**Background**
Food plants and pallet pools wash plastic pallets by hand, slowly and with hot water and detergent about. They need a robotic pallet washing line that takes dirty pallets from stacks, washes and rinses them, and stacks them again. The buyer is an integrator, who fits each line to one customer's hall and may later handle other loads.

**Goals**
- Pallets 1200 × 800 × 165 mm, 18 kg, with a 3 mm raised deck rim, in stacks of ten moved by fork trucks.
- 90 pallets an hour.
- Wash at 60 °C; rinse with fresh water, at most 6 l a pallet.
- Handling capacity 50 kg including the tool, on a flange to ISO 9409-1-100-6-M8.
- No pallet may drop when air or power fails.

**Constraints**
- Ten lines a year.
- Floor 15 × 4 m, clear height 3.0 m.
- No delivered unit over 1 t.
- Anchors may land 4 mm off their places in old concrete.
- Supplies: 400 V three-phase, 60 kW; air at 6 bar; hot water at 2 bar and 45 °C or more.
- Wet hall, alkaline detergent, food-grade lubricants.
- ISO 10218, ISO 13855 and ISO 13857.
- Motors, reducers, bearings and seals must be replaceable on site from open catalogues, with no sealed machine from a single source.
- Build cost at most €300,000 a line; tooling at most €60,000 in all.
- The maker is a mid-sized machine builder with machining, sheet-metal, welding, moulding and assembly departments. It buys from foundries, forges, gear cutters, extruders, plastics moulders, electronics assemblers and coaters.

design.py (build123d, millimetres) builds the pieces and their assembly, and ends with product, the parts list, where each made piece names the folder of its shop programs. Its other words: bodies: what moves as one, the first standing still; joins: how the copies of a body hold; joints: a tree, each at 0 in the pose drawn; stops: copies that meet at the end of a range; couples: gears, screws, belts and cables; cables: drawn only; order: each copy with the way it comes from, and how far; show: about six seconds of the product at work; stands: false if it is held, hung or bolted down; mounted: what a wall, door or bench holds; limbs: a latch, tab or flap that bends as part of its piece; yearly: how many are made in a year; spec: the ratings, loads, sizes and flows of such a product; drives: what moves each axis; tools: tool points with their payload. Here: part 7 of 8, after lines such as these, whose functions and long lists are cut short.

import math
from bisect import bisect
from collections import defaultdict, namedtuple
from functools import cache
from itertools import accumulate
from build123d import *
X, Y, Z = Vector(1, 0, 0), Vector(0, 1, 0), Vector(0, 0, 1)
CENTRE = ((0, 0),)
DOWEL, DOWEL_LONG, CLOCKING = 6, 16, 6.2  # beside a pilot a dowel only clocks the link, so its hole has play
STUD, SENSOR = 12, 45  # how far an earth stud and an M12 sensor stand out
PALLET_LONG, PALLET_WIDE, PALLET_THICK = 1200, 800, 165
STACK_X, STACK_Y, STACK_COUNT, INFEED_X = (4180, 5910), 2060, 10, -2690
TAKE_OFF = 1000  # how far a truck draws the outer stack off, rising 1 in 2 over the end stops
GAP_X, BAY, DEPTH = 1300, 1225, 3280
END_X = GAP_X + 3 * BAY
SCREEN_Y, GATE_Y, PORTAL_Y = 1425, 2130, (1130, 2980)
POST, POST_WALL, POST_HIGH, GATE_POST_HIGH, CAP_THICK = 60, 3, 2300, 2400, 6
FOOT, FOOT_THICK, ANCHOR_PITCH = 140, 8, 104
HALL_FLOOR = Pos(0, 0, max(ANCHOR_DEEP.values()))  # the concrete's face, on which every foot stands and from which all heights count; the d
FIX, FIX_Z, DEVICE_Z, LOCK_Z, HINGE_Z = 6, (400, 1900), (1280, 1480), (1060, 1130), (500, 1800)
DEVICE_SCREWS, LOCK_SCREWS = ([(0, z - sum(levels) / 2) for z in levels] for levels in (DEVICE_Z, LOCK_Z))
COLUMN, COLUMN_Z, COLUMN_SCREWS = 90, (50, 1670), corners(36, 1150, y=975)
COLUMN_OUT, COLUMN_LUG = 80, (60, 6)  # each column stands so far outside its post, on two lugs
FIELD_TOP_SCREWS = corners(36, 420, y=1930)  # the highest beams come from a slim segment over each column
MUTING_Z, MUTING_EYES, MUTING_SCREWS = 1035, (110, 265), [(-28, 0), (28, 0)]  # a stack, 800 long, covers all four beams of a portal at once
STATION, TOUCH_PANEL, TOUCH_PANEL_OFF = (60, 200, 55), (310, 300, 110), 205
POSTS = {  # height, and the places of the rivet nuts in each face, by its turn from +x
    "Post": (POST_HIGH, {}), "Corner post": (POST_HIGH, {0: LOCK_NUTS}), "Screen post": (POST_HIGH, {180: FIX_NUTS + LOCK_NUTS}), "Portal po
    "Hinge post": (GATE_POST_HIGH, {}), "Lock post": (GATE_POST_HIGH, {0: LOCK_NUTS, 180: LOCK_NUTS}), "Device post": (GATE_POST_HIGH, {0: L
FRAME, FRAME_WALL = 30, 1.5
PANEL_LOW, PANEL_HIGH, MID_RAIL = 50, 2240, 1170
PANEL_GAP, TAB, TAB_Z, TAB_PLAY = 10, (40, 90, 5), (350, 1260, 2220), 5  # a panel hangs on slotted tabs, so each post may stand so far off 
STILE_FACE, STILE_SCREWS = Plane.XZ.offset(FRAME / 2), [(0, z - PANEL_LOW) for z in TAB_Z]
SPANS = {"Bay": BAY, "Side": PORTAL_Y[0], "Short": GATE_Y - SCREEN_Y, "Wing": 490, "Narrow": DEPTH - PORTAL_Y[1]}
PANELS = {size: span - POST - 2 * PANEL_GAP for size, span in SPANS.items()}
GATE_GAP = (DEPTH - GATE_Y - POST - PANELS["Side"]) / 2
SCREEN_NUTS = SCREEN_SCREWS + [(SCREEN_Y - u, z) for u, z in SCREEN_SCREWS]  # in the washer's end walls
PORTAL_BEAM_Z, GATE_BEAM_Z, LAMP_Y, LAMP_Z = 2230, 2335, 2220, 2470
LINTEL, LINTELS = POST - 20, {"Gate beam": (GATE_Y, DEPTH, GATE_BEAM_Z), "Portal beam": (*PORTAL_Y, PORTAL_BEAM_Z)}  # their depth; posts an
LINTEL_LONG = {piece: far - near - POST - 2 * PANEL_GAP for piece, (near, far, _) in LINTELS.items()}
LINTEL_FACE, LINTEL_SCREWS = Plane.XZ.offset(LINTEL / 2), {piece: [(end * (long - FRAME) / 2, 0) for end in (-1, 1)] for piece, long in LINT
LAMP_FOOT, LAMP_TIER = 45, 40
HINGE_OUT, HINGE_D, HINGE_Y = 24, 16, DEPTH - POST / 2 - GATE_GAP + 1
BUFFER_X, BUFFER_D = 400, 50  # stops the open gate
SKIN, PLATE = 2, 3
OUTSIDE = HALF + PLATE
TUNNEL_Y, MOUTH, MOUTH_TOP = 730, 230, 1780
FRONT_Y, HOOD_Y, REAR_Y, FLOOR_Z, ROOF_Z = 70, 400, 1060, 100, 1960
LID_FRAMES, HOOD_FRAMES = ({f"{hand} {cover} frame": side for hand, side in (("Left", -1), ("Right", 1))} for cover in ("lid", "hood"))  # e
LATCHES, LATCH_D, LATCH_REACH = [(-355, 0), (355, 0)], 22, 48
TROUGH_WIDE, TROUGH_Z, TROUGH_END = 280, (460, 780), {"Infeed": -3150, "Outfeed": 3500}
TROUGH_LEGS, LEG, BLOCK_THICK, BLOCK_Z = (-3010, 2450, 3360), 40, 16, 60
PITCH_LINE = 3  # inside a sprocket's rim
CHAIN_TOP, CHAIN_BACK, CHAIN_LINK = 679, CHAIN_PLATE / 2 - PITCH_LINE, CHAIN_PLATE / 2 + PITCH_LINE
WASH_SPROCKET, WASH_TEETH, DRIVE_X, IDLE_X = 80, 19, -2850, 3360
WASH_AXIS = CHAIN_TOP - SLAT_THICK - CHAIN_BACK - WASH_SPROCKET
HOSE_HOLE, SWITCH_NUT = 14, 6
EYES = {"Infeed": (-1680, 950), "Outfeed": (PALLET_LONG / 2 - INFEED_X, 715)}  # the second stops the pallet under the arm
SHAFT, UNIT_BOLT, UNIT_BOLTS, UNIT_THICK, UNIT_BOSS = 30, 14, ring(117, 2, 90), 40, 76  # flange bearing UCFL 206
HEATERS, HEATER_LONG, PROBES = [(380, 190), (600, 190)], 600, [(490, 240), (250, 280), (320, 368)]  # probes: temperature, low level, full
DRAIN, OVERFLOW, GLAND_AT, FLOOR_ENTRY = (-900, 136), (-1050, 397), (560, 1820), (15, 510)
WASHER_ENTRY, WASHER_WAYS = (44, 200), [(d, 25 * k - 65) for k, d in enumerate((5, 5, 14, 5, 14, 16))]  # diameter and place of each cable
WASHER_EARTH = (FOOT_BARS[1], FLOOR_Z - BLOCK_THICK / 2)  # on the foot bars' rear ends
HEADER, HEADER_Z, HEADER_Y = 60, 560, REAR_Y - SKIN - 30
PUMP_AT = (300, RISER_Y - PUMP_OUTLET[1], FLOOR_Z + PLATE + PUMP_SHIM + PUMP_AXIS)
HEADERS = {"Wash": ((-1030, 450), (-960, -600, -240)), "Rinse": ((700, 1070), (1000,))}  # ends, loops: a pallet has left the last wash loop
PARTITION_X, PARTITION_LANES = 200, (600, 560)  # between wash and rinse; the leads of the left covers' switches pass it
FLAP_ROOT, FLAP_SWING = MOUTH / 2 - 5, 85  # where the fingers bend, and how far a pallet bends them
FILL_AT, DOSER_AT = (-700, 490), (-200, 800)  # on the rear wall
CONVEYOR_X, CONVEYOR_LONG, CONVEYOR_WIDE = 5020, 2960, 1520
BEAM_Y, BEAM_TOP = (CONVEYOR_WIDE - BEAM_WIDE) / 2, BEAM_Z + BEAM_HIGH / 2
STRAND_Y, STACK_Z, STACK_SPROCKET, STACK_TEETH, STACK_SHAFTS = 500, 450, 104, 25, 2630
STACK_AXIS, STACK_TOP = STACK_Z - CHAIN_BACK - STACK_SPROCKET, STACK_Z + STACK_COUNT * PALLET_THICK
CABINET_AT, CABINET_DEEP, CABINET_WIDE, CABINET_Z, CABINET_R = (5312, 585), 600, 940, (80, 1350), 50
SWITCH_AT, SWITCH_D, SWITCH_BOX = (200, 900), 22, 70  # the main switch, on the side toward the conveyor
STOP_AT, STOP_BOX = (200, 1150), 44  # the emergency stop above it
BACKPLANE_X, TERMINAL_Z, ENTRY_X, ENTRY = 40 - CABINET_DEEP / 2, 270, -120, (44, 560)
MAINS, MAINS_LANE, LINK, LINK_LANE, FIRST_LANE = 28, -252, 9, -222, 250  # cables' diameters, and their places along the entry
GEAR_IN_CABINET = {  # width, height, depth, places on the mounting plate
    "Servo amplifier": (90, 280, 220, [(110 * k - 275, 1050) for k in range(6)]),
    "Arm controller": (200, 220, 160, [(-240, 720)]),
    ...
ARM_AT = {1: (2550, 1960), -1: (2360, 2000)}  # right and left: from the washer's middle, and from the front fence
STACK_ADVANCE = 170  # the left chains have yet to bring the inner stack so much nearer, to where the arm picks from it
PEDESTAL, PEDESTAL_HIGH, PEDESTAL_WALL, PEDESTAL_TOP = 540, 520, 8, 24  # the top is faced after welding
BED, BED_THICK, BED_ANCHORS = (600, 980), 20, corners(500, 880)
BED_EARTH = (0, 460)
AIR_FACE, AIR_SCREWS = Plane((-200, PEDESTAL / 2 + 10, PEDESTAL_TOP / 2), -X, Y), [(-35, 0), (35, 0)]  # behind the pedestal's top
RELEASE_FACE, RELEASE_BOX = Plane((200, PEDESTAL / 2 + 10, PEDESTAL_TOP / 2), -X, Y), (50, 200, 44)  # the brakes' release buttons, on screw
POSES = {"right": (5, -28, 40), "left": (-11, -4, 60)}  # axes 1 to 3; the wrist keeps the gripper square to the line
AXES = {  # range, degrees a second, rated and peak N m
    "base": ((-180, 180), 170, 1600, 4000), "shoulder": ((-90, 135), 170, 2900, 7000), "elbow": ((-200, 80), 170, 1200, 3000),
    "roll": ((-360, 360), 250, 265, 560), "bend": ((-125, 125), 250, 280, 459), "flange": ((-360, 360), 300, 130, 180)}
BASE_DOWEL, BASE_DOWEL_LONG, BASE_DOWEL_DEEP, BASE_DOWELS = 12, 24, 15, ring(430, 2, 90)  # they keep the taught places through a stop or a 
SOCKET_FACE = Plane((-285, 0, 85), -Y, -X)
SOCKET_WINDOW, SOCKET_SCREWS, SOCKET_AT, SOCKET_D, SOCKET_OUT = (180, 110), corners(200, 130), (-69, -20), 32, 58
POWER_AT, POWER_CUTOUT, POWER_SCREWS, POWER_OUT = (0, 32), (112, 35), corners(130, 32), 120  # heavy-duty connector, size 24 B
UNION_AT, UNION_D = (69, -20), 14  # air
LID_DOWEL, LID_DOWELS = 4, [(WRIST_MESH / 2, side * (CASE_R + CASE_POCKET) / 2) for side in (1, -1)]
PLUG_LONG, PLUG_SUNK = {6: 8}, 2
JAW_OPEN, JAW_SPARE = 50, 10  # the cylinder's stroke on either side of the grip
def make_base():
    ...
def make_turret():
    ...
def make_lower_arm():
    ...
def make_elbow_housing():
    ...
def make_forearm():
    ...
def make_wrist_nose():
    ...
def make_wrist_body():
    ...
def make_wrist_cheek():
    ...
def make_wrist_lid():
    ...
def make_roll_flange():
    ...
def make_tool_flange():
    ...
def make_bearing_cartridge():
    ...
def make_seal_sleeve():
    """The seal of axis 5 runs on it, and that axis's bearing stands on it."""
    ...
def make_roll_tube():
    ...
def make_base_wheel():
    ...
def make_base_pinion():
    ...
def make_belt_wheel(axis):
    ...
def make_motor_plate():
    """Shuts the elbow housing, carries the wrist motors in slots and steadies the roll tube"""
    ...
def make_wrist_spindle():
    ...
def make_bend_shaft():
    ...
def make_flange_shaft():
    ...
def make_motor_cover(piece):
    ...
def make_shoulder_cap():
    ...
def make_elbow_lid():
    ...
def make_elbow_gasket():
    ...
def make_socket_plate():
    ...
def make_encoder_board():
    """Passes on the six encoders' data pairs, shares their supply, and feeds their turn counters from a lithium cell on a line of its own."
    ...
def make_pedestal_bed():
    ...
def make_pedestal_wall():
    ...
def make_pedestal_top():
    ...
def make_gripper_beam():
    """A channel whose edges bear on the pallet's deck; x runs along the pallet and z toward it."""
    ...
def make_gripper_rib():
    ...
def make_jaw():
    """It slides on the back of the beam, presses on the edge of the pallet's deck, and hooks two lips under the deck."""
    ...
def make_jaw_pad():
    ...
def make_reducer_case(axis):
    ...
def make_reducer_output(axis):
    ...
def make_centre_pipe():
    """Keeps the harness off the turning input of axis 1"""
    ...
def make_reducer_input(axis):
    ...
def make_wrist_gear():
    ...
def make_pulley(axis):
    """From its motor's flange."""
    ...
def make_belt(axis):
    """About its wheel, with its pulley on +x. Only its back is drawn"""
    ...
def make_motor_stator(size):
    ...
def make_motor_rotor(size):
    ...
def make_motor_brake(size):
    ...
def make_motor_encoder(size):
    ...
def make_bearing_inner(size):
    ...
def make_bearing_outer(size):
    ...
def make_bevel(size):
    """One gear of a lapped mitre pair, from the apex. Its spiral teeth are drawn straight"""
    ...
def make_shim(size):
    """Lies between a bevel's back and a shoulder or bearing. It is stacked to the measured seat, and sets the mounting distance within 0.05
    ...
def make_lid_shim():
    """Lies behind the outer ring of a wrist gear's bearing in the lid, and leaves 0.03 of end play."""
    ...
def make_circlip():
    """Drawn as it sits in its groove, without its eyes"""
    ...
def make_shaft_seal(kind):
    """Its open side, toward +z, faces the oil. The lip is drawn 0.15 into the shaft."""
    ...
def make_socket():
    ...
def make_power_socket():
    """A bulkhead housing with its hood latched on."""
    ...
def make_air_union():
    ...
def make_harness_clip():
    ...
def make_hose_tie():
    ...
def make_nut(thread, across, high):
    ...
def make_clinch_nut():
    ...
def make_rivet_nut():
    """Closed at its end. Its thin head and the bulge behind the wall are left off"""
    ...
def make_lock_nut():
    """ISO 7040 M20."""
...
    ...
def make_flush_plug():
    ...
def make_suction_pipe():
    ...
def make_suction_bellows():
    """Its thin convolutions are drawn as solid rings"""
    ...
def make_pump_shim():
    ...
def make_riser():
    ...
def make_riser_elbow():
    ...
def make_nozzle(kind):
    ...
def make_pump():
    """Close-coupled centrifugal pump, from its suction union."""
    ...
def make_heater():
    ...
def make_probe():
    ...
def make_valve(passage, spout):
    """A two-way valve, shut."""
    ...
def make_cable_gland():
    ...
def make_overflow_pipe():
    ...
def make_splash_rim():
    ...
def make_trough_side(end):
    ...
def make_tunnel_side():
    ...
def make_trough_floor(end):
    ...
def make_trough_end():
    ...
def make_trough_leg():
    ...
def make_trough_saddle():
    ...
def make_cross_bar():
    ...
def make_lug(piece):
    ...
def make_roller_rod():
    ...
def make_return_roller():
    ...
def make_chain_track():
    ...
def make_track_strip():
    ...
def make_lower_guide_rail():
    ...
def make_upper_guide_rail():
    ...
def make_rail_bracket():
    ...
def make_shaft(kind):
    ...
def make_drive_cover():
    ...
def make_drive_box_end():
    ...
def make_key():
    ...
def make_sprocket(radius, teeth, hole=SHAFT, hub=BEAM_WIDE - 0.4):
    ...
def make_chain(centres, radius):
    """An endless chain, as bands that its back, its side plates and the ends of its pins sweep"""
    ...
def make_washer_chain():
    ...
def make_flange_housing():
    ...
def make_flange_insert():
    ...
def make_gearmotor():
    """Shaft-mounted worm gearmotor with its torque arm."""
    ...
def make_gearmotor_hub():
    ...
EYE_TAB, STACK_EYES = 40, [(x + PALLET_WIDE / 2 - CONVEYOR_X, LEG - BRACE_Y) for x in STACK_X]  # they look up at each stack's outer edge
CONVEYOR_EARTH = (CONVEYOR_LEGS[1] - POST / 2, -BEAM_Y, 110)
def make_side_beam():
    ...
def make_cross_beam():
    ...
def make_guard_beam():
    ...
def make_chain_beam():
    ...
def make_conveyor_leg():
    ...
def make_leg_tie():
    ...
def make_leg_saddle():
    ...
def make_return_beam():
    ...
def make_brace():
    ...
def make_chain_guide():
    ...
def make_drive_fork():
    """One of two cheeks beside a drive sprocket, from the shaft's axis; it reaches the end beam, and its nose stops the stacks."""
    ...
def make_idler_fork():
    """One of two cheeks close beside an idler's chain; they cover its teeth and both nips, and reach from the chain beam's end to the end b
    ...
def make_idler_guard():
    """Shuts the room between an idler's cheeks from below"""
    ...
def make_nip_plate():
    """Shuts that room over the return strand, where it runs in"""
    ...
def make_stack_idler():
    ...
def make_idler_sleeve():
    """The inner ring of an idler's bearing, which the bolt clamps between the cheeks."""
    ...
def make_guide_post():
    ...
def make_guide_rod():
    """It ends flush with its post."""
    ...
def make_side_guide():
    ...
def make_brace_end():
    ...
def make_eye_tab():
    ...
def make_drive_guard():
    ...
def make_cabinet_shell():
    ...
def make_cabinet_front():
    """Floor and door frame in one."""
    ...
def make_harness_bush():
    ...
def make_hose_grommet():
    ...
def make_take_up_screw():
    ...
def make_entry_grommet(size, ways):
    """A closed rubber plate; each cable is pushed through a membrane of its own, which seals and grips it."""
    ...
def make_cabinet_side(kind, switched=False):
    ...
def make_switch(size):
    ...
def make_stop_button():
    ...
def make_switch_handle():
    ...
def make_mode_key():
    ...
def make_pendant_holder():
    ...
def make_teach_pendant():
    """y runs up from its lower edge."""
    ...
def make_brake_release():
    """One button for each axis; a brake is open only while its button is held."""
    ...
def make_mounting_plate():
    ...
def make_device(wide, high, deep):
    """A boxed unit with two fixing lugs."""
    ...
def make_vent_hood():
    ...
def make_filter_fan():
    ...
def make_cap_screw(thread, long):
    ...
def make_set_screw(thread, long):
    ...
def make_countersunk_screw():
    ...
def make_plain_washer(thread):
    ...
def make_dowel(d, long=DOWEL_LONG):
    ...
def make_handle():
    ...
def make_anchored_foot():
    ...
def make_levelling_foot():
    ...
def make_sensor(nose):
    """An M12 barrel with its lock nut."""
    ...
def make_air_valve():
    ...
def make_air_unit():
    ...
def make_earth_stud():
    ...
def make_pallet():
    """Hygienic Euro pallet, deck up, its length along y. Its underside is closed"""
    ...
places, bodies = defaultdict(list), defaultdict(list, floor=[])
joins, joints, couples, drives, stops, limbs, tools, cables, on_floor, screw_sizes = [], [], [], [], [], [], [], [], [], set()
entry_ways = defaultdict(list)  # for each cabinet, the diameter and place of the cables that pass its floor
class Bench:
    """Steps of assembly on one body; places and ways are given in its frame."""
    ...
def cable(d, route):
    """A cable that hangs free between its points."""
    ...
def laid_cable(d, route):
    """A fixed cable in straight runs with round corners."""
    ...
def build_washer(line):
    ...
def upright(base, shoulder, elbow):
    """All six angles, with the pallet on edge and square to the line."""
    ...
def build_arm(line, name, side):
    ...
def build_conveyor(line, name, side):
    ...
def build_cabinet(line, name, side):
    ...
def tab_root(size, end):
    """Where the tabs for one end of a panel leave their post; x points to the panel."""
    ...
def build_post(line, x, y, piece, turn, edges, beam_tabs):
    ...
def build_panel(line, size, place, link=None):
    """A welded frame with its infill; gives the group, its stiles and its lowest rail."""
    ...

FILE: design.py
def hang_panel(line, size, place, ends):
    panel, stiles, _ = build_panel(line, size, place)
    half = (PANELS[size] - FRAME) / 2
    for end in {-1, 1} - set(ends):  # a wing's free edge has a tab at its top
        panel.put("Panel tab", Pos(end * FRAME / 2, 0, TAB_Z[-1] - PANEL_LOW) * tab_root(size, end), way=-Y, travel=40, weld=[stiles[end > 0]])
    for end in ends:
        panel.on(Pos(end * half, 0)).rivet_nuts(STILE_FACE, STILE_SCREWS, stiles[end > 0])
    line.on(place).fit(panel, "panel of " + stiles[0].lower(), Y, 120)
    line.on(place).screws(STILE_FACE.offset(TAB[2]), [(end * half, z) for end in ends for z in TAB_Z], FIX, 20)


def hang_beam(line, piece, place):
    beam, bench = line.aside(place), line.on(place)
    tube = beam.put(piece)
    beam.rivet_nuts(LINTEL_FACE, LINTEL_SCREWS[piece], tube)
    bench.fit(beam, tube.lower(), Y, 120)
    bench.screws(LINTEL_FACE.offset(TAB[2]), LINTEL_SCREWS[piece], FIX, 20)
    return tube


def fit_station(line, x, y, way):
    """A stop station on a face of a post, outside the guards."""
    station = line.on(Plane((x, y, sum(LOCK_Z) / 2), Z.cross(way), way))
    station.put("Stop station", travel=100)
    station.screws(Pos(0, 0, 6), LOCK_SCREWS, FIX, 20, path=[Z * 120])


def hang_gate(line, name, side, hinge_post):
    link, x = f"{name} gate", side * GAP_X
    gate, stiles, rail = build_panel(line, "Side", Pos(x, (GATE_Y + DEPTH) / 2) * Rot(0, 0, -90 * side), link)
    pivots = [Pos(x - side * HINGE_OUT, HINGE_Y, z) for z in HINGE_Z]
    line.put("Hinge pin", *pivots, way=-Y, weld=[hinge_post])
    Bench(line.frame, link, gate.steps).put("Hinge barrel", *[pivot * Rot(0, 0, 90 - 90 * side) for pivot in pivots], way=X * -side, weld=[stiles[side < 0]])
    Bench(line.frame, link, gate.steps).put("Gate strip", Pos(x - side * (FRAME + PLATE) / 2, GATE_Y + POST / 2 + GATE_GAP, PANEL_LOW), way=X * -side, weld=[stiles[side > 0]])
    line.fit(gate, link, path=[Z * 40, X * 300 * side])
    line.on(pivots[0]).joint(link, axis=Z * -side, range=[0, 90])
    on_floor.append(line.put("Gate buffer", Pos(side * BUFFER_X, HINGE_Y - HINGE_OUT + (FRAME + BUFFER_D) / 2)))
    stops.append({"joint": link, "at": 90, "between": [rail, on_floor[-1]]})
    lock = line.on(Plane((x + side * POST / 2, GATE_Y, sum(LOCK_Z) / 2), Y, X * side))
    lock.put("Gate lock", travel=100)
    lock.screws(Pos(0, 0, 22), [(0, z - sum(LOCK_Z) / 2) for z in LOCK_Z], FIX, 35)


def build_fence(line, name, side):
    inner, outer, mirrored = side * GAP_X, side * END_X, 90 - 90 * side
    kinds = {(side * (GAP_X + k * BAY), y): ("Post", 0) for k in range(4) for y in (0, DEPTH)}
    kinds.update({(inner, 0): ("Screen post", mirrored), (inner, SCREEN_Y): ("Screen post", mirrored), (outer, DEPTH): ("Corner post", mirrored), (inner, DEPTH): ("Hinge post", 0),
                  (inner, GATE_Y): ("Device post" if side > 0 else "Lock post", 0), (outer, PORTAL_Y[0]): ("Portal post", 0), (outer, PORTAL_Y[1]): ("Portal post", 180)})
    panels = [("Bay", Pos(side * (GAP_X + (k + 0.5) * BAY), y), (-1, 1)) for y in (0, DEPTH) for k in range(3)]
    panels += [(size, Pos(x, y + SPANS[size] / 2) * Rot(0, 0, turn), (-1, 1))
               for size, x, y, turn in (("Side", outer, 0, -90 * side), ("Narrow", outer, PORTAL_Y[1], 90 * side), ("Short", inner, SCREEN_Y, 90 * side))]
    panels += [("Wing", Pos(outer + side * SPANS["Wing"] / 2, y), (-side,)) for y in PORTAL_Y]
    edges = [place * tab_root(size, end) for size, place, ends in panels for end in ends]
    beams = {piece: Pos(x, sum(LINTELS[piece][:2]) / 2, LINTELS[piece][2]) * Rot(0, 0, -90 * side) for piece, x in zip(LINTELS, (inner, outer))}
    beam_tabs = [place * Pos(end * (LINTEL_LONG[piece] / 2 + PANEL_GAP), -(LINTEL + TAB[2]) / 2) * Rot(0, 0, 90 + 90 * end) for piece, place in beams.items() for end in (-1, 1)]
    beside = lambda roots, spot: [root for root in roots if math.dist(list(root.position)[:2], spot) < POST]
    posts = {spot: build_post(line, *spot, *kind, beside(edges, spot), beside(beam_tabs, spot)) for spot, kind in kinds.items()}
    line.put("Earth stud", Plane((outer - side * POST / 2, PORTAL_Y[0], PANEL_LOW), Y, X * -side), way=X * -side, travel=20, weld=[posts[outer, PORTAL_Y[0]]])
    hang_gate(line, name, side, posts[inner, DEPTH])
    lintel = hang_beam(line, "Gate beam", beams["Gate beam"])
    if side > 0:
        line.rivet_nuts(Pos(inner, LAMP_Y, LAMP_Z), CENTRE, line.put("Lamp bracket", Pos(inner, 0), weld=[lintel]))
    hang_beam(line, "Portal beam", beams["Portal beam"])
    for panel in panels:
        hang_panel(line, *panel)
    for y, facing in zip(PORTAL_Y, (1, -1)):
        column = line.on(Plane((outer, y + facing * POST / 2, 0), X * -facing, Y * facing))
        hand = -side * facing
        column.put("Light curtain" if hand > 0 else "Light curtain receiver", path=[Z * 25, Y * 420, X * 200 * hand, Y * 2200])
        column.screws(Pos(0, 0, COLUMN_LUG[1]), COLUMN_SCREWS, FIX, 20, path=[Z * 130, Y * 300, X * 200, Y * 2200])
        column.put("Light curtain top", path=[Z * 40, X * 200, Y * 800])
        column.screws(Pos(0, 0, PLATE), FIELD_TOP_SCREWS, FIX, 16, path=[Z * 110, X * 200, Y * 800])
        cable(5, column.route((hand * 48, COLUMN_Z[1], 14), (hand * 40, COLUMN_Z[1] + 20, 10), (hand * 11, COLUMN_Z[1] + 26, 8)))
        for arm in map(column.on, muting_faces(hand)):
            up = round(arm.way(Y)[2])
            from_above = [Z * 100, Y * 2200 * up]
            arm.put("Muting arm" if up > 0 else "Mirrored muting arm", path=from_above)
            arm.screws(Pos(0, 0, 5), MUTING_SCREWS, FIX, 16, path=from_above)
            cable(5, arm.route((0, 45, MUTING_EYES[0] - 20), (0, 45, 0)))
    for y, facing in ((0, 1), (SCREEN_Y, -1)):
        line.put("Side screen" if facing == side else "Mirrored screen", Plane((inner - side * (POST + SKIN) / 2, y, 0), Y * facing, X * facing), travel=2300)
        face, with_station = inner - side * (POST / 2 + SKIN), side > 0 and y == 0
        line.screws(Plane((face, y, 0), Y * -side, X * -side), [(0, z) for z in (FIX_Z if with_station else FIX_Z + LOCK_Z)], FIX, 16)
        if with_station:
            fit_station(line, face, y, -X)
    line.screws(Plane((side * (OUTSIDE + SKIN), 0, 0), Y, X * side), [(y, side * z) for y, z in SCREEN_NUTS], FIX, 16, path=[Z * 60, Y * 2200 * side])
    fit_station(line, inner - side * POST / 2, GATE_Y, X * -side)
    fit_station(line, outer + side * POST / 2, DEPTH, X * side)
    for spot, post in posts.items():
        line.put("Post cap", Pos(*spot, POSTS[kinds[spot][0]][0] - CAP_THICK), travel=40, press=[post])


def fit_controls(line):
    """The touch panel faces the aisle between the two gates, outside both cells."""
    panel = line.on(Plane((GAP_X - POST / 2, GATE_Y, sum(DEVICE_Z) / 2), -Y, -X))
    panel.put("Touch panel", travel=200)
    panel.screws(Pos(0, 0, 6), DEVICE_SCREWS, FIX, 20)
    lamp = line.on(Pos(GAP_X, LAMP_Y, LAMP_Z))
    lamp.step([lamp.copy("Lamp stem"), *[lamp.copy(f"{colour} lamp", Pos(0, 0, LAMP_FOOT + LAMP_TIER * k)) for k, colour in enumerate(("Green", "Amber", "Red"))]])


def load_stacks(line, side):
    """On the left the chains carry both stacks toward the arm."""
    slides = {1: [("stack feed", X, {"range": [0, STACK_X[1] - STACK_X[0]], "after": {"stack take-off": TAKE_OFF}}), ("stack take-off", (X + Z / 2).normalized(), {"range": [0, TAKE_OFF]})],
              -1: [(f"{place} stack feed", X, {"range": [0, STACK_ADVANCE]}) for place in ("first", "second")]}
    for x, (link, way, travel) in zip(STACK_X, slides[side]):
        stack, below = line.on(Pos(side * x, STACK_Y, STACK_Z)), []
        stack.joint(link, "slide", way, loose=True, **travel)
        for k in range(STACK_COUNT):
            pallet = stack.on(link=link).put("Pallet", Pos(0, 0, k * PALLET_THICK), travel=2000)
            joins.extend([pallet, other, "rests"] for other in below)
            below = [pallet]


def load_washer(line):
    """A pallet stands on edge on the chain, between the guide rails."""
    infeed = line.on(Plane((INFEED_X, TUNNEL_Y - PALLET_THICK / 2, CHAIN_TOP + PALLET_WIDE / 2), Z, Y))
    infeed.on(link="pallet feed").put("Pallet", way=X, travel=1800)
    parted = {limb["name"]: FLAP_SWING for limb in limbs}
    infeed.joint("pallet feed", "slide", Y, range=[0, -2 * INFEED_X - PALLET_LONG - 2 * JAW_OPEN], after=parted, loose=True)


def washer_runs():
    """The washer's cables: diameter, where each leaves the bundle, and its way from there; x is measured toward the left cabinet, which feeds them all"""
    eye_y = TUNNEL_Y + TROUGH_WIDE / 2 + SENSOR
    infeed, outfeed = ([(-x, 1050, 200), (-x, eye_y + 70, z - 70), (-x, eye_y, z)] for x, z in EYES.values())
    runs = [(5, infeed[0][0] + 200, infeed), (5, 1700, [(1400, 900, 12), (outfeed[0][0] + 200, 900, 12), *outfeed]),
            (10, 2500, [(2350, 950, 12), (2380, 560, 40), (2505, 490, 380), (2510, 490, 490), (2550, 490, WASH_AXIS - 50)])]
    heads = sorted([(y, z, 242) for y, z in HEATERS] + [(y, z, 287) for y, z in PROBES])
    box_x, box_y, box_z = -PUMP_AT[0] - 400, PUMP_AT[1] - 165, PUMP_AT[2] + 40
    ends = [[(150, y, z), (x, y, z)] for y, z, x in heads] + [[(-250, box_y - 75, box_z), (box_x, box_y - 85, box_z), (box_x, box_y, box_z)]]
    for (d, lane), end in zip(WASHER_WAYS, ends):
        x, y = -FLOOR_ENTRY[0], FLOOR_ENTRY[1] + lane
        runs += [(d, 1700, [(1400, y, 12), (220, y, 12), (x, y, 50), (x, y, 170), *end])]
    runs += [(6, 1700, [(1400, 1200 + 15 * k, 12), (150 - x, 1200 + 15 * k, 12), (-x, 1220, 200), (-x, 1210, z - 40), (-x, y, z)])
             for k, (x, y, z) in enumerate([(FILL_AT[0], REAR_Y + 78, FILL_AT[1] + 50), (HEADERS["Rinse"][1][0], REAR_Y + 78, HEADER_Z + 50), (DOSER_AT[0], REAR_Y + 110, DOSER_AT[1] - 40)])]
    switches = [(-x, y, z - SKIN - SWITCH_NUT - SENSOR) for frames in (HOOD_FRAMES, LID_FRAMES) for z, spots in map(TOP_SWITCHES.get, reversed(frames)) for x, y in spots]
    for (u, v), (x, y, z) in zip(GLAND_WAYS, switches):
        at, level = -GLAND_AT[0] - u, GLAND_AT[1] + v
        lane, turn = PARTITION_LANES[u > 0], math.copysign(60, x) - PARTITION_X
        down = [(turn, HOOD_Y + 10, level), (turn, HOOD_Y + 10, z - 40)] * (z < level)
        runs += [(4, 1700, [(1400, 1270 + u + 2 * v, 12), (at, 1270 + u + 2 * v, 12), (at, 1120 + v, 100), (at, 1120 + v, level), (at, lane, level), (turn, lane, level), *down, (x, y, z - 40), (x, y, z)])]
    return runs


def out_of_cabinet(lane, leaves):
    """A cable's way from the terminals through the cabinet's floor, to where it leaves the bundle."""
    y, x, terminal = CABINET_AT[1] + lane, CABINET_AT[0] + ENTRY_X, CABINET_AT[0] + BACKPLANE_X + 35
    along = [(END_X - 450, y + 430, 12), (leaves, y + 430, 12)] if leaves < END_X - 500 else []
    return [(terminal, y, TERMINAL_Z - 25), (terminal, y, 200), (x, y, 130), (x, y, 60), (x - 90, y, 12), (END_X - 90, y, 12), *along]

def lay_cables(line, side):
    """From a cabinet's floor, side by side along the front of its cell"""
    at = lambda *points: line.route(*[(side * x, y, z) for x, y, z in points])
    behind, aisle, station_z = GAP_X + 110, GAP_X - POST, (sum(LOCK_Z) - STATION[1]) / 2
    arm_x, arm_y = ARM_AT[side]
    round_arm = lambda u: [(arm_x + 470 + u, 1450, 14), (arm_x + 470 + u, arm_y + 490, 14), (arm_x + 250 + u, arm_y + 720 + u, 14)]
    runs = []
    for d, (u, v), out in ((24, POWER_AT, POWER_OUT), (14, SOCKET_AT, SOCKET_OUT)):
        x, y, z = arm_x - side * u, arm_y - SOCKET_FACE.origin.X + PLATE + out, PEDESTAL_HIGH + SOCKET_FACE.origin.Z + v
        runs += [(d, x + 620, [*round_arm(x - arm_x), (x, y + 190, 200), (x, y + 170, z - 120), (x, y + 50, z), (x, y, z)])]
    air_x, air_y, air_z = arm_x + side * AIR_FACE.origin.X, arm_y + AIR_FACE.origin.Y + 50, PEDESTAL_HIGH - 40
    stud_y, (leg_x, leg_y, leg_z) = arm_y + BED_EARTH[1], Vector(CONVEYOR_X, STACK_Y) + Vector(CONVEYOR_EARTH)
    runs += [(5, arm_x + 620, [*round_arm(0), (air_x, arm_y + 580, 30), (air_x, air_y + 50, air_z), (air_x, air_y, air_z)]),
             (6, arm_x + 590, [*round_arm(-30), (arm_x, stud_y + 90, 40), (arm_x, stud_y, 90), (arm_x, stud_y, BED_THICK + STUD)]),
             (6, 4400, [(leg_x - 160, leg_y, 12), (leg_x - 70, leg_y, leg_z), (leg_x - STUD, leg_y, leg_z)]),
             (6, END_X, [(END_X - 120, PORTAL_Y[0], PANEL_LOW), (END_X - POST / 2 - STUD, PORTAL_Y[0], PANEL_LOW)]),
             (10, 4250, [(4100, 1400, 12), (4100, STACK_Y + side * 250, 12), (4090, STACK_Y + side * 370, 200), (4005, STACK_Y + side * 370, STACK_AXIS - 50)]),
             (6, END_X - 100, [(END_X - 150, PORTAL_Y[0] + 60, 40), (END_X - 110, PORTAL_Y[0] + 75, 120), (END_X + COLUMN_OUT - COLUMN / 2, PORTAL_Y[0] + 75, 120)]),
             (6, END_X - 130, [(END_X - 180, 1400, 12), (END_X - 120, PORTAL_Y[1] - 220, 12), (END_X - 110, PORTAL_Y[1] - 75, 120), (END_X + COLUMN_OUT - COLUMN / 2, PORTAL_Y[1] - 75, 120)]),
             (6, behind + 200, [(behind, 1450, 12), (behind, GATE_Y - 150, 12), (behind - 60, GATE_Y, 200), (GAP_X + 41, GATE_Y, LOCK_Z[0] - 20)])]
    runs += [(5, END_X, [(END_X - 210, 1400, 12), (END_X - 210, STACK_Y + y - 30, 12), (CONVEYOR_X + x, STACK_Y + y, 150), (CONVEYOR_X + x, STACK_Y + y, BEAM_TOP - LEG / 2 - SENSOR)]) for x, y in STACK_EYES]
    runs += [(8, behind + 160, [(behind - 20, 1450, 12), (behind - 20, GATE_Y - 260, 12), (aisle, GATE_Y - 160, 12), (aisle, GATE_Y, 200), (aisle, GATE_Y, station_z)]),
             (8, END_X - 160, [(END_X - 160, 1400, 12), (END_X - 160, DEPTH - 200, 12), (END_X + POST, DEPTH - 140, 12), (END_X + POST, DEPTH, 200), (END_X + POST, DEPTH, station_z)])]
    box_x, box_y = arm_x + side * RELEASE_FACE.origin.X, arm_y + RELEASE_FACE.origin.Y + RELEASE_BOX[2] / 2
    runs += [(8, arm_x + 650, [*round_arm(30), (box_x, arm_y + 600, 30), (box_x, box_y, 160), (box_x, box_y, PEDESTAL_HIGH - RELEASE_BOX[1])])]
    stud_x, stud_z = WASHER_EARTH
    runs += [(6, 1700, [(1400, 1170, 12), (stud_x, 1170, 30), (stud_x, 1130, stud_z), (stud_x, REAR_Y + STUD, stud_z)])]
    if side > 0:
        panel_y, lamp_x = GATE_Y - TOUCH_PANEL_OFF + 120, GAP_X + 36
        runs += [(8, behind + 260, [(behind + 30, 1500, 12), (behind + 30, 1700, 12), (aisle, panel_y - 160, 12), (aisle, panel_y, 200), (aisle, panel_y, (sum(DEVICE_Z) - TOUCH_PANEL[1]) / 2)]),
                 (6, behind + 320, [(behind + 60, 1450, 12), (behind + 40, GATE_Y - 200, 12), (lamp_x, GATE_Y - 30, 200), (lamp_x, GATE_Y - 30, GATE_POST_HIGH),
                                    (GAP_X + 60, LAMP_Y, LAMP_Z + 30), (GAP_X + 20, LAMP_Y, LAMP_Z + 30)]),
                 (8, behind + 100, [(behind, 700, 12), (behind, 300, 12), (aisle, 200, 12), (aisle, 0, 50), (aisle, 0, station_z)])]
    else:
        runs += washer_runs()
    for (d, leaves, points), taken in zip(runs, accumulate(run[0] + 5 for run in runs)):
        lane = FIRST_LANE - taken + d / 2
        entry_ways[side].append((d, side * lane))
        laid_cable(d, at(*out_of_cabinet(lane, leaves), *points))
    entry_ways[side].append((LINK, side * LINK_LANE))


def link_cabinets(line):
    half = out_of_cabinet(LINK_LANE, 1700)
    laid_cable(LINK, line.route(*half, *[(-x, y, z) for x, y, z in half[::-1]]))


line = Bench(HALL_FLOOR)
build_washer(line)
for cell, hand in (("right", 1), ("left", -1)):
    build_arm(line, cell, hand)
    build_conveyor(line, cell, hand)
    build_fence(line, cell, hand)
    build_cabinet(line, cell, hand)
    load_stacks(line, hand)
    lay_cables(line, hand)
link_cabinets(line)
fit_controls(line)
load_washer(line)


def reach(name, angles):
    return {f"{name} {axis}": round(angle - drawn, 3) for axis, angle, drawn in zip(AXES, angles, upright(*POSES[name]))}


def conveyed(share):
    pallet, stack, dirty = 220 * share, 880 * share, STACK_ADVANCE * min(2 * share, 1)
    turn = lambda way, sprocket: round(-math.degrees(way / (sprocket - PITCH_LINE)), 1)
    return {"pallet feed": pallet, "washer chain": turn(pallet, WASH_SPROCKET), "stack feed": stack, "right stack chains": turn(stack, STACK_SPROCKET),
            "first stack feed": dirty, "second stack feed": dirty, "left stack chains": turn(-dirty, STACK_SPROCKET)}


def copies(piece, shape):
    return [place * shape for place in places[piece]]


if __name__ == "__main__":
    assembly = Compound(children=[
        *copies("Washer floor", make_washer_floor()),  # Washer floor
        *copies("Foot bar", make_foot_bar()),  # Foot bar
        *copies("Earth stud", make_earth_stud()),  # Earth stud
        *copies("Frame tie", make_frame_tie()),  # Frame tie
        *copies("Pump bearer", make_pump_bearer()),  # Pump bearer
        *copies("Pump bed", make_pump_bed()),  # Pump bed
        *copies("Rear wall", make_rear_wall()),  # Rear wall
        *copies("Clinch nut", make_clinch_nut()),  # Clinch nut
        *copies("Tank bulkhead", make_tank_bulkhead()),  # Tank bulkhead
        *copies("Tank", make_tank()),  # Tank
        *copies("Intake skirt", make_intake_skirt()),  # Intake skirt
        *copies("Vortex plate", make_vortex_plate()),  # Vortex plate
        *copies("Sieve ledge", make_sieve_ledge()),  # Sieve ledge
        *copies("Suction pipe", make_suction_pipe()),  # Suction pipe
        *copies("Suction bellows", make_suction_bellows()),  # Suction bellows
        *copies("Heater socket", make_bar(57.8, 25, 5)),  # Heater socket
        *copies("Probe socket", make_bar(28, 20, 3.5)),  # Probe socket
        *copies("Drip tray", make_drip_tray()),  # Drip tray
        *copies("Wash header", make_header("Wash")),  # Wash header
        *copies("Spray loop", make_spray_loop()),  # Spray loop
        *copies("Under pipe", make_under_pipe()),  # Under pipe
        *copies("Header end", make_header_end()),  # Header end
        *copies("Loop end", make_loop_end()),  # Loop end
        *copies("Riser elbow", make_riser_elbow()),  # Riser elbow
        *copies("Riser", make_riser()),  # Riser
        *copies("Rinse header", make_header("Rinse")),  # Rinse header
        *copies("Water valve", make_valve(21, 45)),  # Water valve
        *copies("Drain valve", make_valve(42, PLATE)),  # Drain valve
        *copies("Overflow pipe", make_overflow_pipe()),  # Overflow pipe
        *copies("End wall", make_end_wall()),  # End wall
        *copies("Infeed wall", make_infeed_wall()),  # Infeed wall
        *copies("Tunnel side", make_tunnel_side()),  # Tunnel side
        *copies("Infeed side", make_trough_side("Infeed")),  # Infeed side
        *copies("Infeed floor", make_trough_floor("Infeed")),  # Infeed floor
        *copies("Trough end", make_trough_end()),  # Trough end
        *copies("Trough saddle", make_trough_saddle()),  # Trough saddle
        *copies("Trough leg", make_trough_leg()),  # Trough leg
        *copies("Outfeed side", make_trough_side("Outfeed")),  # Outfeed side
        *copies("Outfeed floor", make_trough_floor("Outfeed")),  # Outfeed floor
        *copies("Cross bar", make_cross_bar()),  # Cross bar
        *copies("Chain track", make_chain_track()),  # Chain track
        *copies("Rivet nut", make_rivet_nut()),  # Rivet nut
        *copies("Rail bracket", make_rail_bracket()),  # Rail bracket
        *copies("Lower guide rail", make_lower_guide_rail()),  # Lower guide rail
        *copies("Upper guide rail", make_upper_guide_rail()),  # Upper guide rail
        *copies("Drive box end", make_drive_box_end()),  # Drive box end
        *copies("Tension lug", make_lug("Tension lug")),  # Tension lug
        *copies("Leg block", make_leg_block()),  # Leg block
        *copies("Partition", make_partition()),  # Partition
        *copies("Lower front", make_lower_front()),  # Lower front
        *copies("Left lid frame", make_lid_frame("Left lid frame")),  # Left lid frame
        *copies("Right lid frame", make_lid_frame("Right lid frame")),  # Right lid frame
        *copies("Left hood frame", make_hood_frame("Left hood frame")),  # Left hood frame
        *copies("Right hood frame", make_hood_frame("Right hood frame")),  # Right hood frame
        *copies("Switch nut", make_bar(30, SWITCH_NUT, 9)),  # Switch nut
        *copies("Hood front", make_hood_front()),  # Hood front
        *copies("Roof", make_roof("Roof")),  # Roof
        *copies("End roof", make_roof("End roof")),  # End roof
        *copies("Middle roof", make_roof("Middle roof")),  # Middle roof
        *copies("Roof cap", make_roof_cap()),  # Roof cap
        *copies("Screen strip", make_screen_strip()),  # Screen strip
        *copies("Screw M5x10", make_cap_screw(5, 10)),  # Screw M5x10
        *copies("Canopy", make_canopy()),  # Canopy
        *copies("Canopy side", make_canopy_side()),  # Canopy side
        *copies("Vent collar", make_vent_collar()),  # Vent collar
        *copies("Levelling foot", make_levelling_foot()),  # Levelling foot
        *copies("Entry grommet", make_entry_grommet(WASHER_ENTRY, WASHER_WAYS)),  # Entry grommet
        *copies("Temperature probe", make_probe()),  # Temperature probe
        *copies("Level switch", make_probe()),  # Level switch
        *copies("Heater", make_heater()),  # Heater
        *copies("Pump", make_pump()),  # Pump
        *copies("Pump shim", make_pump_shim()),  # Pump shim
        *copies("Plain washer M10", make_plain_washer(10)),  # Plain washer M10
        *copies("Screw M10x35", make_cap_screw(10, 35)),  # Screw M10x35
        *copies("Sieve", make_sieve()),  # Sieve
        *copies("Sieve end", make_sieve_end()),  # Sieve end
        *copies("Handle", make_handle()),  # Handle
        *copies("Screw M6x10", make_cap_screw(6, 10)),  # Screw M6x10
        *copies("Wash nozzle", make_nozzle("Wash")),  # Wash nozzle
        *copies("Flush plug", make_flush_plug()),  # Flush plug
        *copies("Rinse nozzle", make_nozzle("Rinse")),  # Rinse nozzle
        *copies("Cover switch", make_sensor(SKIN + SWITCH_NUT)),  # Cover switch
        *copies("Cable gland", make_cable_gland()),  # Cable gland
        *copies("Socket nut", make_nut(SOCKET_D, 38, 5)),  # Socket nut
        *copies("Track strip", make_track_strip()),  # Track strip
        *copies("Countersunk screw", make_countersunk_screw()),  # Countersunk screw
        *copies("Roller rod", make_roller_rod()),  # Roller rod
        *copies("Return roller", make_return_roller()),  # Return roller
        *copies("Screw M8x16", make_cap_screw(8, 16)),  # Screw M8x16
        *copies("Washer sprocket", make_sprocket(WASH_SPROCKET, WASH_TEETH)),  # Washer sprocket
        *copies("Drive shaft", make_shaft("Drive")),  # Drive shaft
        *copies("Key", make_key()),  # Key
        *copies("Set screw M6x16", make_set_screw(6, 16)),  # Set screw M6x16
        *copies("Flange housing", make_flange_housing()),  # Flange housing
        *copies("Flange insert", make_flange_insert()),  # Flange insert
        *copies("Screw M14x30", make_cap_screw(14, 30)),  # Screw M14x30
        *copies("Nut M14", make_nut(UNIT_BOLT, 21, 12.8)),  # Nut M14
        *copies("Set screw M6x8", make_set_screw(6, 8)),  # Set screw M6x8
        *copies("Washer gearmotor", make_gearmotor()),  # Washer gearmotor
        *copies("Washer gearmotor hub", make_gearmotor_hub()),  # Washer gearmotor hub
        *copies("Screw M10x80", make_cap_screw(10, 80)),  # Screw M10x80
        *copies("Nut M10", make_nut(10, 16, 8.4)),  # Nut M10
        *copies("Idle shaft", make_shaft("Idle")),  # Idle shaft
        *copies("Take-up screw", make_take_up_screw()),  # Take-up screw
        *copies("Washer chain", make_washer_chain()),  # Washer chain
        *copies("Lower flap", make_flap("Lower")),  # Lower flap
        *copies("Upper flap", make_flap("Upper")),  # Upper flap
        *copies("Flap bar", make_flap_bar()),  # Flap bar
        *copies("Drive cover", make_drive_cover()),  # Drive cover
        *copies("Screw M6x16", make_cap_screw(6, 16)),  # Screw M6x16
        *copies("Dosing pump", make_device(100, 160, 110)),  # Dosing pump
        *copies("Hose grommet", make_hose_grommet()),  # Hose grommet
        *copies("Photo eye", make_sensor(5)),  # Photo eye
        *copies("Skirt cover", make_skirt_cover()),  # Skirt cover
        *copies("Curtain", make_curtain("Curtain")),  # Curtain
        *copies("Front curtain", make_curtain("Front curtain")),  # Front curtain
        *copies("Splash rim", make_splash_rim()),  # Splash rim
        *copies("Curtain bar", make_curtain_bar()),  # Curtain bar
        *copies("Screw M6x20", make_cap_screw(6, 20)),  # Screw M6x20
        *copies("Service lid", make_service_lid()),  # Service lid
        *copies("Lid collar", make_lid_collar()),  # Lid collar
        *copies("Screw M6x12", make_cap_screw(6, 12)),  # Screw M6x12
        *copies("Hood door", make_hood_door()),  # Hood door
        *copies("Door sill", make_door_sill()),  # Door sill
        *copies("Door rib", make_door_rib()),  # Door rib
        *copies("Latch cam", make_latch_cam()),  # Latch cam
        *copies("Latch body", make_latch_body()),  # Latch body
        *copies("Latch bezel", make_bar(LATCH_D + 6, 5, 3)),  # Latch bezel
        *copies("Pedestal bed", make_pedestal_bed()),  # Pedestal bed
        *copies("Pedestal wall", make_pedestal_wall()),  # Pedestal wall
        *copies("Pedestal top", make_pedestal_top()),  # Pedestal top
        *copies("Dowel 12", make_dowel(BASE_DOWEL, BASE_DOWEL_LONG)),  # Dowel 12
        *copies("Air unit", make_air_unit()),  # Air unit
        *copies("Brake release", make_brake_release()),  # Brake release
        *copies("Anchor M20", make_anchor(20, BED_THICK)),  # Anchor M20
        *copies("Turret", make_turret()),  # Turret
        *copies("Harness clip", make_harness_clip()),  # Harness clip
        *copies("Harness bush", make_harness_bush()),  # Harness bush
        *copies("Base reducer output", make_reducer_output("base")),  # Base reducer output
        *copies("Base reducer input", make_reducer_input("base")),  # Base reducer input
        *copies("Base reducer case", make_reducer_case("base")),  # Base reducer case
        *copies("Dowel 6", make_dowel(DOWEL)),  # Dowel 6
        *copies("Base wheel", make_base_wheel()),  # Base wheel
        *copies("Bearing 6818 inner", make_bearing_inner("6818")),  # Bearing 6818 inner
        *copies("Bearing 6818 outer", make_bearing_outer("6818")),  # Bearing 6818 outer
        *copies("Bolt M12x50", make_cap_screw(12, 50)),  # Bolt M12x50
        *copies("Centre pipe", make_centre_pipe()),  # Centre pipe
        *copies("Base", make_base()),  # Base
        *copies("Bolt M16x55", make_cap_screw(16, 55)),  # Bolt M16x55
        *copies("Base motor stator", make_motor_stator("Base")),  # Base motor stator
        *copies("Base motor rotor", make_motor_rotor("Base")),  # Base motor rotor
        *copies("Base motor brake", make_motor_brake("Base")),  # Base motor brake
        *copies("Base motor encoder", make_motor_encoder("Base")),  # Base motor encoder
        *copies("Base pinion", make_base_pinion()),  # Base pinion
        *copies("Bolt M8x25", make_cap_screw(8, 25)),  # Bolt M8x25
        *copies("Base motor cover", make_motor_cover("Base motor cover")),  # Base motor cover
        *copies("Screw M5x12", make_cap_screw(5, 12)),  # Screw M5x12
        *copies("Shoulder reducer output", make_reducer_output("shoulder")),  # Shoulder reducer output
        *copies("Shoulder reducer input", make_reducer_input("shoulder")),  # Shoulder reducer input
        *copies("Shoulder reducer case", make_reducer_case("shoulder")),  # Shoulder reducer case
        *copies("Shoulder motor stator", make_motor_stator("Shoulder")),  # Shoulder motor stator
        *copies("Shoulder motor rotor", make_motor_rotor("Shoulder")),  # Shoulder motor rotor
        *copies("Shoulder motor brake", make_motor_brake("Shoulder")),  # Shoulder motor brake
        *copies("Shoulder motor encoder", make_motor_encoder("Shoulder")),  # Shoulder motor encoder
        *copies("Bolt M12x40", make_cap_screw(12, 40)),  # Bolt M12x40
        *copies("Shoulder motor cover", make_motor_cover("Shoulder motor cover")),  # Shoulder motor cover
        *copies("Lower arm", make_lower_arm()),  # Lower arm
        *copies("Elbow reducer output", make_reducer_output("elbow")),  # Elbow reducer output
        *copies("Elbow reducer input", make_reducer_input("elbow")),  # Elbow reducer input
        *copies("Elbow reducer case", make_reducer_case("elbow")),  # Elbow reducer case
        *copies("Bolt M8x35", make_cap_screw(8, 35)),  # Bolt M8x35
        *copies("Elbow motor stator", make_motor_stator("Elbow")),  # Elbow motor stator
        *copies("Elbow motor rotor", make_motor_rotor("Elbow")),  # Elbow motor rotor
        *copies("Elbow motor brake", make_motor_brake("Elbow")),  # Elbow motor brake
        *copies("Elbow motor encoder", make_motor_encoder("Elbow")),  # Elbow motor encoder
        *copies("Elbow motor cover", make_motor_cover("Elbow motor cover")),  # Elbow motor cover
        *copies("Elbow housing", make_elbow_housing()),  # Elbow housing
        *copies("Plain washer M12", make_plain_washer(12)),  # Plain washer M12
        *copies("Bolt M12x45", make_cap_screw(12, 45)),  # Bolt M12x45
        *copies("Shoulder cap", make_shoulder_cap()),  # Shoulder cap
        *copies("Wrist motor stator", make_motor_stator("Wrist")),  # Wrist motor stator
        *copies("Wrist motor rotor", make_motor_rotor("Wrist")),  # Wrist motor rotor
        *copies("Wrist motor brake", make_motor_brake("Wrist")),  # Wrist motor brake
        *copies("Wrist motor encoder", make_motor_encoder("Wrist")),  # Wrist motor encoder
        *copies("Bearing 6808 inner", make_bearing_inner("6808")),  # Bearing 6808 inner
        *copies("Bearing 6808 outer", make_bearing_outer("6808")),  # Bearing 6808 outer
        *copies("Roll reducer output", make_reducer_output("roll")),  # Roll reducer output
        *copies("Roll reducer input", make_reducer_input("roll")),  # Roll reducer input
        *copies("Roll reducer case", make_reducer_case("roll")),  # Roll reducer case
        *copies("Roll tube", make_roll_tube()),  # Roll tube
        *copies("Motor plate", make_motor_plate()),  # Motor plate
        *copies("Plain washer M5", make_plain_washer(5)),  # Plain washer M5
        *copies("Roll pulley", make_pulley("roll")),  # Roll pulley
        *copies("Roll wheel", make_belt_wheel("roll")),  # Roll wheel
        *copies("Bend pulley", make_pulley("bend")),  # Bend pulley
        *copies("Bend wheel", make_belt_wheel("bend")),  # Bend wheel
        *copies("Flange pulley", make_pulley("flange")),  # Flange pulley
        *copies("Flange wheel", make_belt_wheel("flange")),  # Flange wheel
        *copies("Roll belt", make_belt("roll")),  # Roll belt
        *copies("Wrist belt", make_belt("bend")),  # Wrist belt
        *copies("Wrist spindle", make_wrist_spindle()),  # Wrist spindle
        *copies("Bearing 6905 inner", make_bearing_inner("6905")),  # Bearing 6905 inner
        *copies("Bearing 6905 outer", make_bearing_outer("6905")),  # Bearing 6905 outer
        *copies("Bolt M6x25", make_cap_screw(6, 25)),  # Bolt M6x25
        *copies("Roll flange", make_roll_flange()),  # Roll flange
        *copies("Bearing 6005 inner", make_bearing_inner("6005")),  # Bearing 6005 inner
        *copies("Bearing 6005 outer", make_bearing_outer("6005")),  # Bearing 6005 outer
        *copies("Bolt M8x20", make_cap_screw(8, 20)),  # Bolt M8x20
        *copies("Forearm", make_forearm()),  # Forearm
        *copies("Bend shaft", make_bend_shaft()),  # Bend shaft
        *copies("Flange shaft", make_flange_shaft()),  # Flange shaft
        *copies("Bearing 6701 inner", make_bearing_inner("6701")),  # Bearing 6701 inner
        *copies("Bearing 6701 outer", make_bearing_outer("6701")),  # Bearing 6701 outer
        *copies("Inner seal", make_shaft_seal("Inner")),  # Inner seal
        *copies("Bearing 6801 inner", make_bearing_inner("6801")),  # Bearing 6801 inner
        *copies("Bearing 6801 outer", make_bearing_outer("6801")),  # Bearing 6801 outer
        *copies("Bend shim", make_shim("6005")),  # Bend shim
        *copies("Bearing cartridge", make_bearing_cartridge()),  # Bearing cartridge
        *copies("Nose seal", make_shaft_seal("Nose")),  # Nose seal
        *copies("Circlip", make_circlip()),  # Circlip
        *copies("Bend bevel", make_bevel("Bend")),  # Bend bevel
        *copies("Set screw M4x5", make_set_screw(4, 5)),  # Set screw M4x5
        *copies("Flange shim", make_shim("6801")),  # Flange shim
        *copies("Flange bevel", make_bevel("Flange")),  # Flange bevel
        *copies("Wrist nose", make_wrist_nose()),  # Wrist nose
        *copies("Seal sleeve", make_seal_sleeve()),  # Seal sleeve
        *copies("Wrist body", make_wrist_body()),  # Wrist body
        *copies("Dowel 4", make_dowel(LID_DOWEL)),  # Dowel 4
        *copies("Wrist seal", make_shaft_seal("Wrist")),  # Wrist seal
        *copies("Bearing 6909 inner", make_bearing_inner("6909")),  # Bearing 6909 inner
        *copies("Bearing 6909 outer", make_bearing_outer("6909")),  # Bearing 6909 outer
        *copies("Wrist lid", make_wrist_lid()),  # Wrist lid
        *copies("Wrist gear", make_wrist_gear()),  # Wrist gear
        *copies("Bearing 6202 inner", make_bearing_inner("6202")),  # Bearing 6202 inner
        *copies("Bearing 6202 outer", make_bearing_outer("6202")),  # Bearing 6202 outer
        *copies("Lid shim", make_lid_shim()),  # Lid shim
        *copies("Bearing 6201 inner", make_bearing_inner("6201")),  # Bearing 6201 inner
        *copies("Bearing 6201 outer", make_bearing_outer("6201")),  # Bearing 6201 outer
        *copies("Screw M4x25", make_cap_screw(4, 25)),  # Screw M4x25
        *copies("Bend reducer output", make_reducer_output("bend")),  # Bend reducer output
        *copies("Bend reducer input", make_reducer_input("bend")),  # Bend reducer input
        *copies("Bend reducer case", make_reducer_case("bend")),  # Bend reducer case
        *copies("Bolt M5x25", make_cap_screw(5, 25)),  # Bolt M5x25
        *copies("Wrist cheek", make_wrist_cheek()),  # Wrist cheek
        *copies("Flange reducer output", make_reducer_output("flange")),  # Flange reducer output
        *copies("Flange reducer input", make_reducer_input("flange")),  # Flange reducer input
        *copies("Flange reducer case", make_reducer_case("flange")),  # Flange reducer case
        *copies("Tool flange", make_tool_flange()),  # Tool flange
        *copies("Bolt M6x16", make_cap_screw(6, 16)),  # Bolt M6x16
        *copies("Breather M6", make_set_screw(6, PLUG_LONG[6])),  # Breather M6
        *copies("Wrist motor cover", make_motor_cover("Wrist motor cover")),  # Wrist motor cover
        *copies("Elbow gasket", make_elbow_gasket()),  # Elbow gasket
        *copies("Elbow lid", make_elbow_lid()),  # Elbow lid
        *copies("Screw M5x16", make_cap_screw(5, 16)),  # Screw M5x16
        *copies("Socket plate", make_socket_plate()),  # Socket plate
        *copies("Power socket", make_power_socket()),  # Power socket
        *copies("Screw M4x10", make_cap_screw(4, 10)),  # Screw M4x10
        *copies("Socket", make_socket()),  # Socket
        *copies("Air union", make_air_union()),  # Air union
        *copies("Union nut", make_nut(UNION_D, 17, 4)),  # Union nut
        *copies("Board pillar", make_board_pillar()),  # Board pillar
        *copies("Encoder board", make_encoder_board()),  # Encoder board
        *copies("Screw M3x6", make_cap_screw(3, 6)),  # Screw M3x6
        *copies("Hose tie", make_hose_tie()),  # Hose tie
        *copies("Bolt M20x55", make_cap_screw(20, 55)),  # Bolt M20x55
        *copies("Gripper beam", make_gripper_beam()),  # Gripper beam
        *copies("Gripper rib", make_gripper_rib()),  # Gripper rib
        *copies("Air valve", make_air_valve()),  # Air valve
        *copies("Deck sensor", make_sensor(5)),  # Deck sensor
        *copies("Cylinder", make_cylinder()),  # Cylinder
        *copies("Piston", make_piston()),  # Piston
        *copies("Rod coupling", make_rod_coupling()),  # Rod coupling
        *copies("Slide rail", make_slide_rail()),  # Slide rail
        *copies("Screw M4x14", make_cap_screw(4, 14)),  # Screw M4x14
        *copies("Carriage", make_carriage()),  # Carriage
        *copies("Jaw", make_jaw()),  # Jaw
        *copies("Screw M10x20", make_cap_screw(10, 20)),  # Screw M10x20
        *copies("Jaw pad", make_jaw_pad()),  # Jaw pad
        *copies("Dowel 8", make_dowel(8)),  # Dowel 8
        *copies("Pallet", make_pallet()),  # Pallet
        *copies("Side beam", make_side_beam()),  # Side beam
        *copies("Guard beam", make_guard_beam()),  # Guard beam
        *copies("Cross beam", make_cross_beam()),  # Cross beam
        *copies("Leg saddle", make_leg_saddle()),  # Leg saddle
        *copies("Conveyor leg", make_conveyor_leg()),  # Conveyor leg
        *copies("Leg tie", make_leg_tie()),  # Leg tie
        *copies("Foot block", make_foot_block()),  # Foot block
        *copies("Return beam", make_return_beam()),  # Return beam
        *copies("Chain beam", make_chain_beam()),  # Chain beam
        *copies("Drive fork", make_drive_fork()),  # Drive fork
        *copies("Idler fork", make_idler_fork()),  # Idler fork
        *copies("Idler lug", make_lug("Idler lug")),  # Idler lug
        *copies("Idler guard", make_idler_guard()),  # Idler guard
        *copies("Nip plate", make_nip_plate()),  # Nip plate
        *copies("Brace end", make_brace_end()),  # Brace end
        *copies("Brace", make_brace()),  # Brace
        *copies("Guide post", make_guide_post()),  # Guide post
        *copies("Eye tab", make_eye_tab()),  # Eye tab
        *copies("Chain guide", make_chain_guide()),  # Chain guide
        *copies("Stack shaft", make_shaft("Stack")),  # Stack shaft
        *copies("Stack gearmotor", make_gearmotor()),  # Stack gearmotor
        *copies("Stack gearmotor hub", make_gearmotor_hub()),  # Stack gearmotor hub
        *copies("Stack sprocket", make_sprocket(STACK_SPROCKET, STACK_TEETH)),  # Stack sprocket
        *copies("Stack idler", make_stack_idler()),  # Stack idler
        *copies("Idler sleeve", make_idler_sleeve()),  # Idler sleeve
        *copies("Screw M20x90", make_cap_screw(20, 90)),  # Screw M20x90
        *copies("Lock nut M20", make_lock_nut()),  # Lock nut M20
        *copies("Stack chain", make_chain(STACK_SHAFTS, STACK_SPROCKET)),  # Stack chain
        *copies("Side guide", make_side_guide()),  # Side guide
        *copies("Guide rod", make_guide_rod()),  # Guide rod
        *copies("Screw M8x20", make_cap_screw(8, 20)),  # Screw M8x20
        *copies("Drive guard", make_drive_guard()),  # Drive guard
        *copies("Post foot", make_post_foot()),  # Post foot
        *copies("Screen post", make_post("Screen post")),  # Screen post
        *copies("Panel tab", make_panel_tab()),  # Panel tab
        *copies("Beam tab", make_panel_tab(POST)),  # Beam tab
        *copies("Anchored foot", make_anchored_foot()),  # Anchored foot
        *copies("Anchor M8", make_anchor(8, FOOT_THICK)),  # Anchor M8
        *copies("Anchor M10", make_anchor(10, FOOT_THICK)),  # Anchor M10
        *copies("Hinge post", make_post("Hinge post")),  # Hinge post
        *copies("Post", make_post("Post")),  # Post
        *copies("Corner post", make_post("Corner post")),  # Corner post
        *copies("Device post", make_post("Device post")),  # Device post
        *copies("Portal post", make_post("Portal post")),  # Portal post
        *copies("Stile", make_stile()),  # Stile

        *copies("Side rail", make_rail("Side")),  # Side rail
        *copies("Side infill", make_infill("Side")),  # Side infill
        *copies("Hinge pin", make_hinge_pin()),  # Hinge pin
        *copies("Hinge barrel", make_hinge_barrel()),  # Hinge barrel
        *copies("Gate buffer", make_gate_buffer()),  # Gate buffer
        *copies("Gate lock", make_gate_lock()),  # Gate lock
        *copies("Screw M6x35", make_cap_screw(6, 35)),  # Screw M6x35
        *copies("Gate strip", make_gate_strip()),  # Gate strip
        *copies("Gate beam", make_lintel("Gate beam")),  # Gate beam
        *copies("Lamp bracket", make_lamp_bracket()),  # Lamp bracket
        *copies("Portal beam", make_lintel("Portal beam")),  # Portal beam
        *copies("Bay rail", make_rail("Bay")),  # Bay rail
        *copies("Bay infill", make_infill("Bay")),  # Bay infill
        *copies("Narrow rail", make_rail("Narrow")),  # Narrow rail
        *copies("Narrow infill", make_infill("Narrow")),  # Narrow infill
        *copies("Short rail", make_rail("Short")),  # Short rail
        *copies("Short infill", make_infill("Short")),  # Short infill
        *copies("Wing rail", make_rail("Wing")),  # Wing rail
        *copies("Wing infill", make_infill("Wing")),  # Wing infill
        *copies("Light curtain", make_light_curtain(1)),  # Light curtain
        *copies("Light curtain receiver", make_light_curtain(-1)),  # Light curtain receiver
        *copies("Light curtain top", make_light_curtain_top()),  # Light curtain top
        *copies("Muting arm", make_muting_arm(1)),  # Muting arm
        *copies("Mirrored muting arm", make_muting_arm(-1)),  # Mirrored muting arm
        *copies("Side screen", make_side_screen(1)),  # Side screen
        *copies("Mirrored screen", make_side_screen(-1)),  # Mirrored screen
        *copies("Stop station", make_stop_station()),  # Stop station
        *copies("Post cap", make_post_cap()),  # Post cap
        *copies("Cabinet shell", make_cabinet_shell()),  # Cabinet shell
        *copies("Mounting plate", make_mounting_plate()),  # Mounting plate
        *copies("Cabinet front", make_cabinet_front()),  # Cabinet front
        *copies("Inlet side", make_cabinet_side("Inlet")),  # Inlet side
        *copies("Outlet switch side", make_cabinet_side("Outlet", switched=True)),  # Outlet switch side
        *copies("Main switch", make_switch(SWITCH_BOX)),  # Main switch
        *copies("Switch handle", make_switch_handle()),  # Switch handle
        *copies("Stop contacts", make_switch(STOP_BOX)),  # Stop contacts
        *copies("Stop button", make_stop_button()),  # Stop button
        *copies("Mode contacts", make_switch(STOP_BOX)),  # Mode contacts
        *copies("Mode key", make_mode_key()),  # Mode key
        *copies("Pendant holder", make_pendant_holder()),  # Pendant holder
        *copies("Teach pendant", make_teach_pendant()),  # Teach pendant
        *copies("Vent hood", make_vent_hood()),  # Vent hood
        *copies("Filter fan", make_filter_fan()),  # Filter fan
        *copies("Right entry grommet", make_entry_grommet(ENTRY, entry_ways[1])),  # Right entry grommet
        *copies("Servo amplifier", make_device(*GEAR_IN_CABINET["Servo amplifier"][:3])),  # Servo amplifier
        *copies("Arm controller", make_device(*GEAR_IN_CABINET["Arm controller"][:3])),  # Arm controller
        *copies("Safety controller", make_device(*GEAR_IN_CABINET["Safety controller"][:3])),  # Safety controller
        *copies("Fuse module", make_device(*GEAR_IN_CABINET["Fuse module"][:3])),  # Fuse module
        *copies("Power supply", make_device(*GEAR_IN_CABINET["Power supply"][:3])),  # Power supply
        *copies("Zone monitor", make_device(*GEAR_IN_CABINET["Zone monitor"][:3])),  # Zone monitor
        *copies("Inverter", make_device(*GEAR_IN_CABINET["Inverter"][:3])),  # Inverter
        *copies("Contactor", make_device(*GEAR_IN_CABINET["Contactor"][:3])),  # Contactor
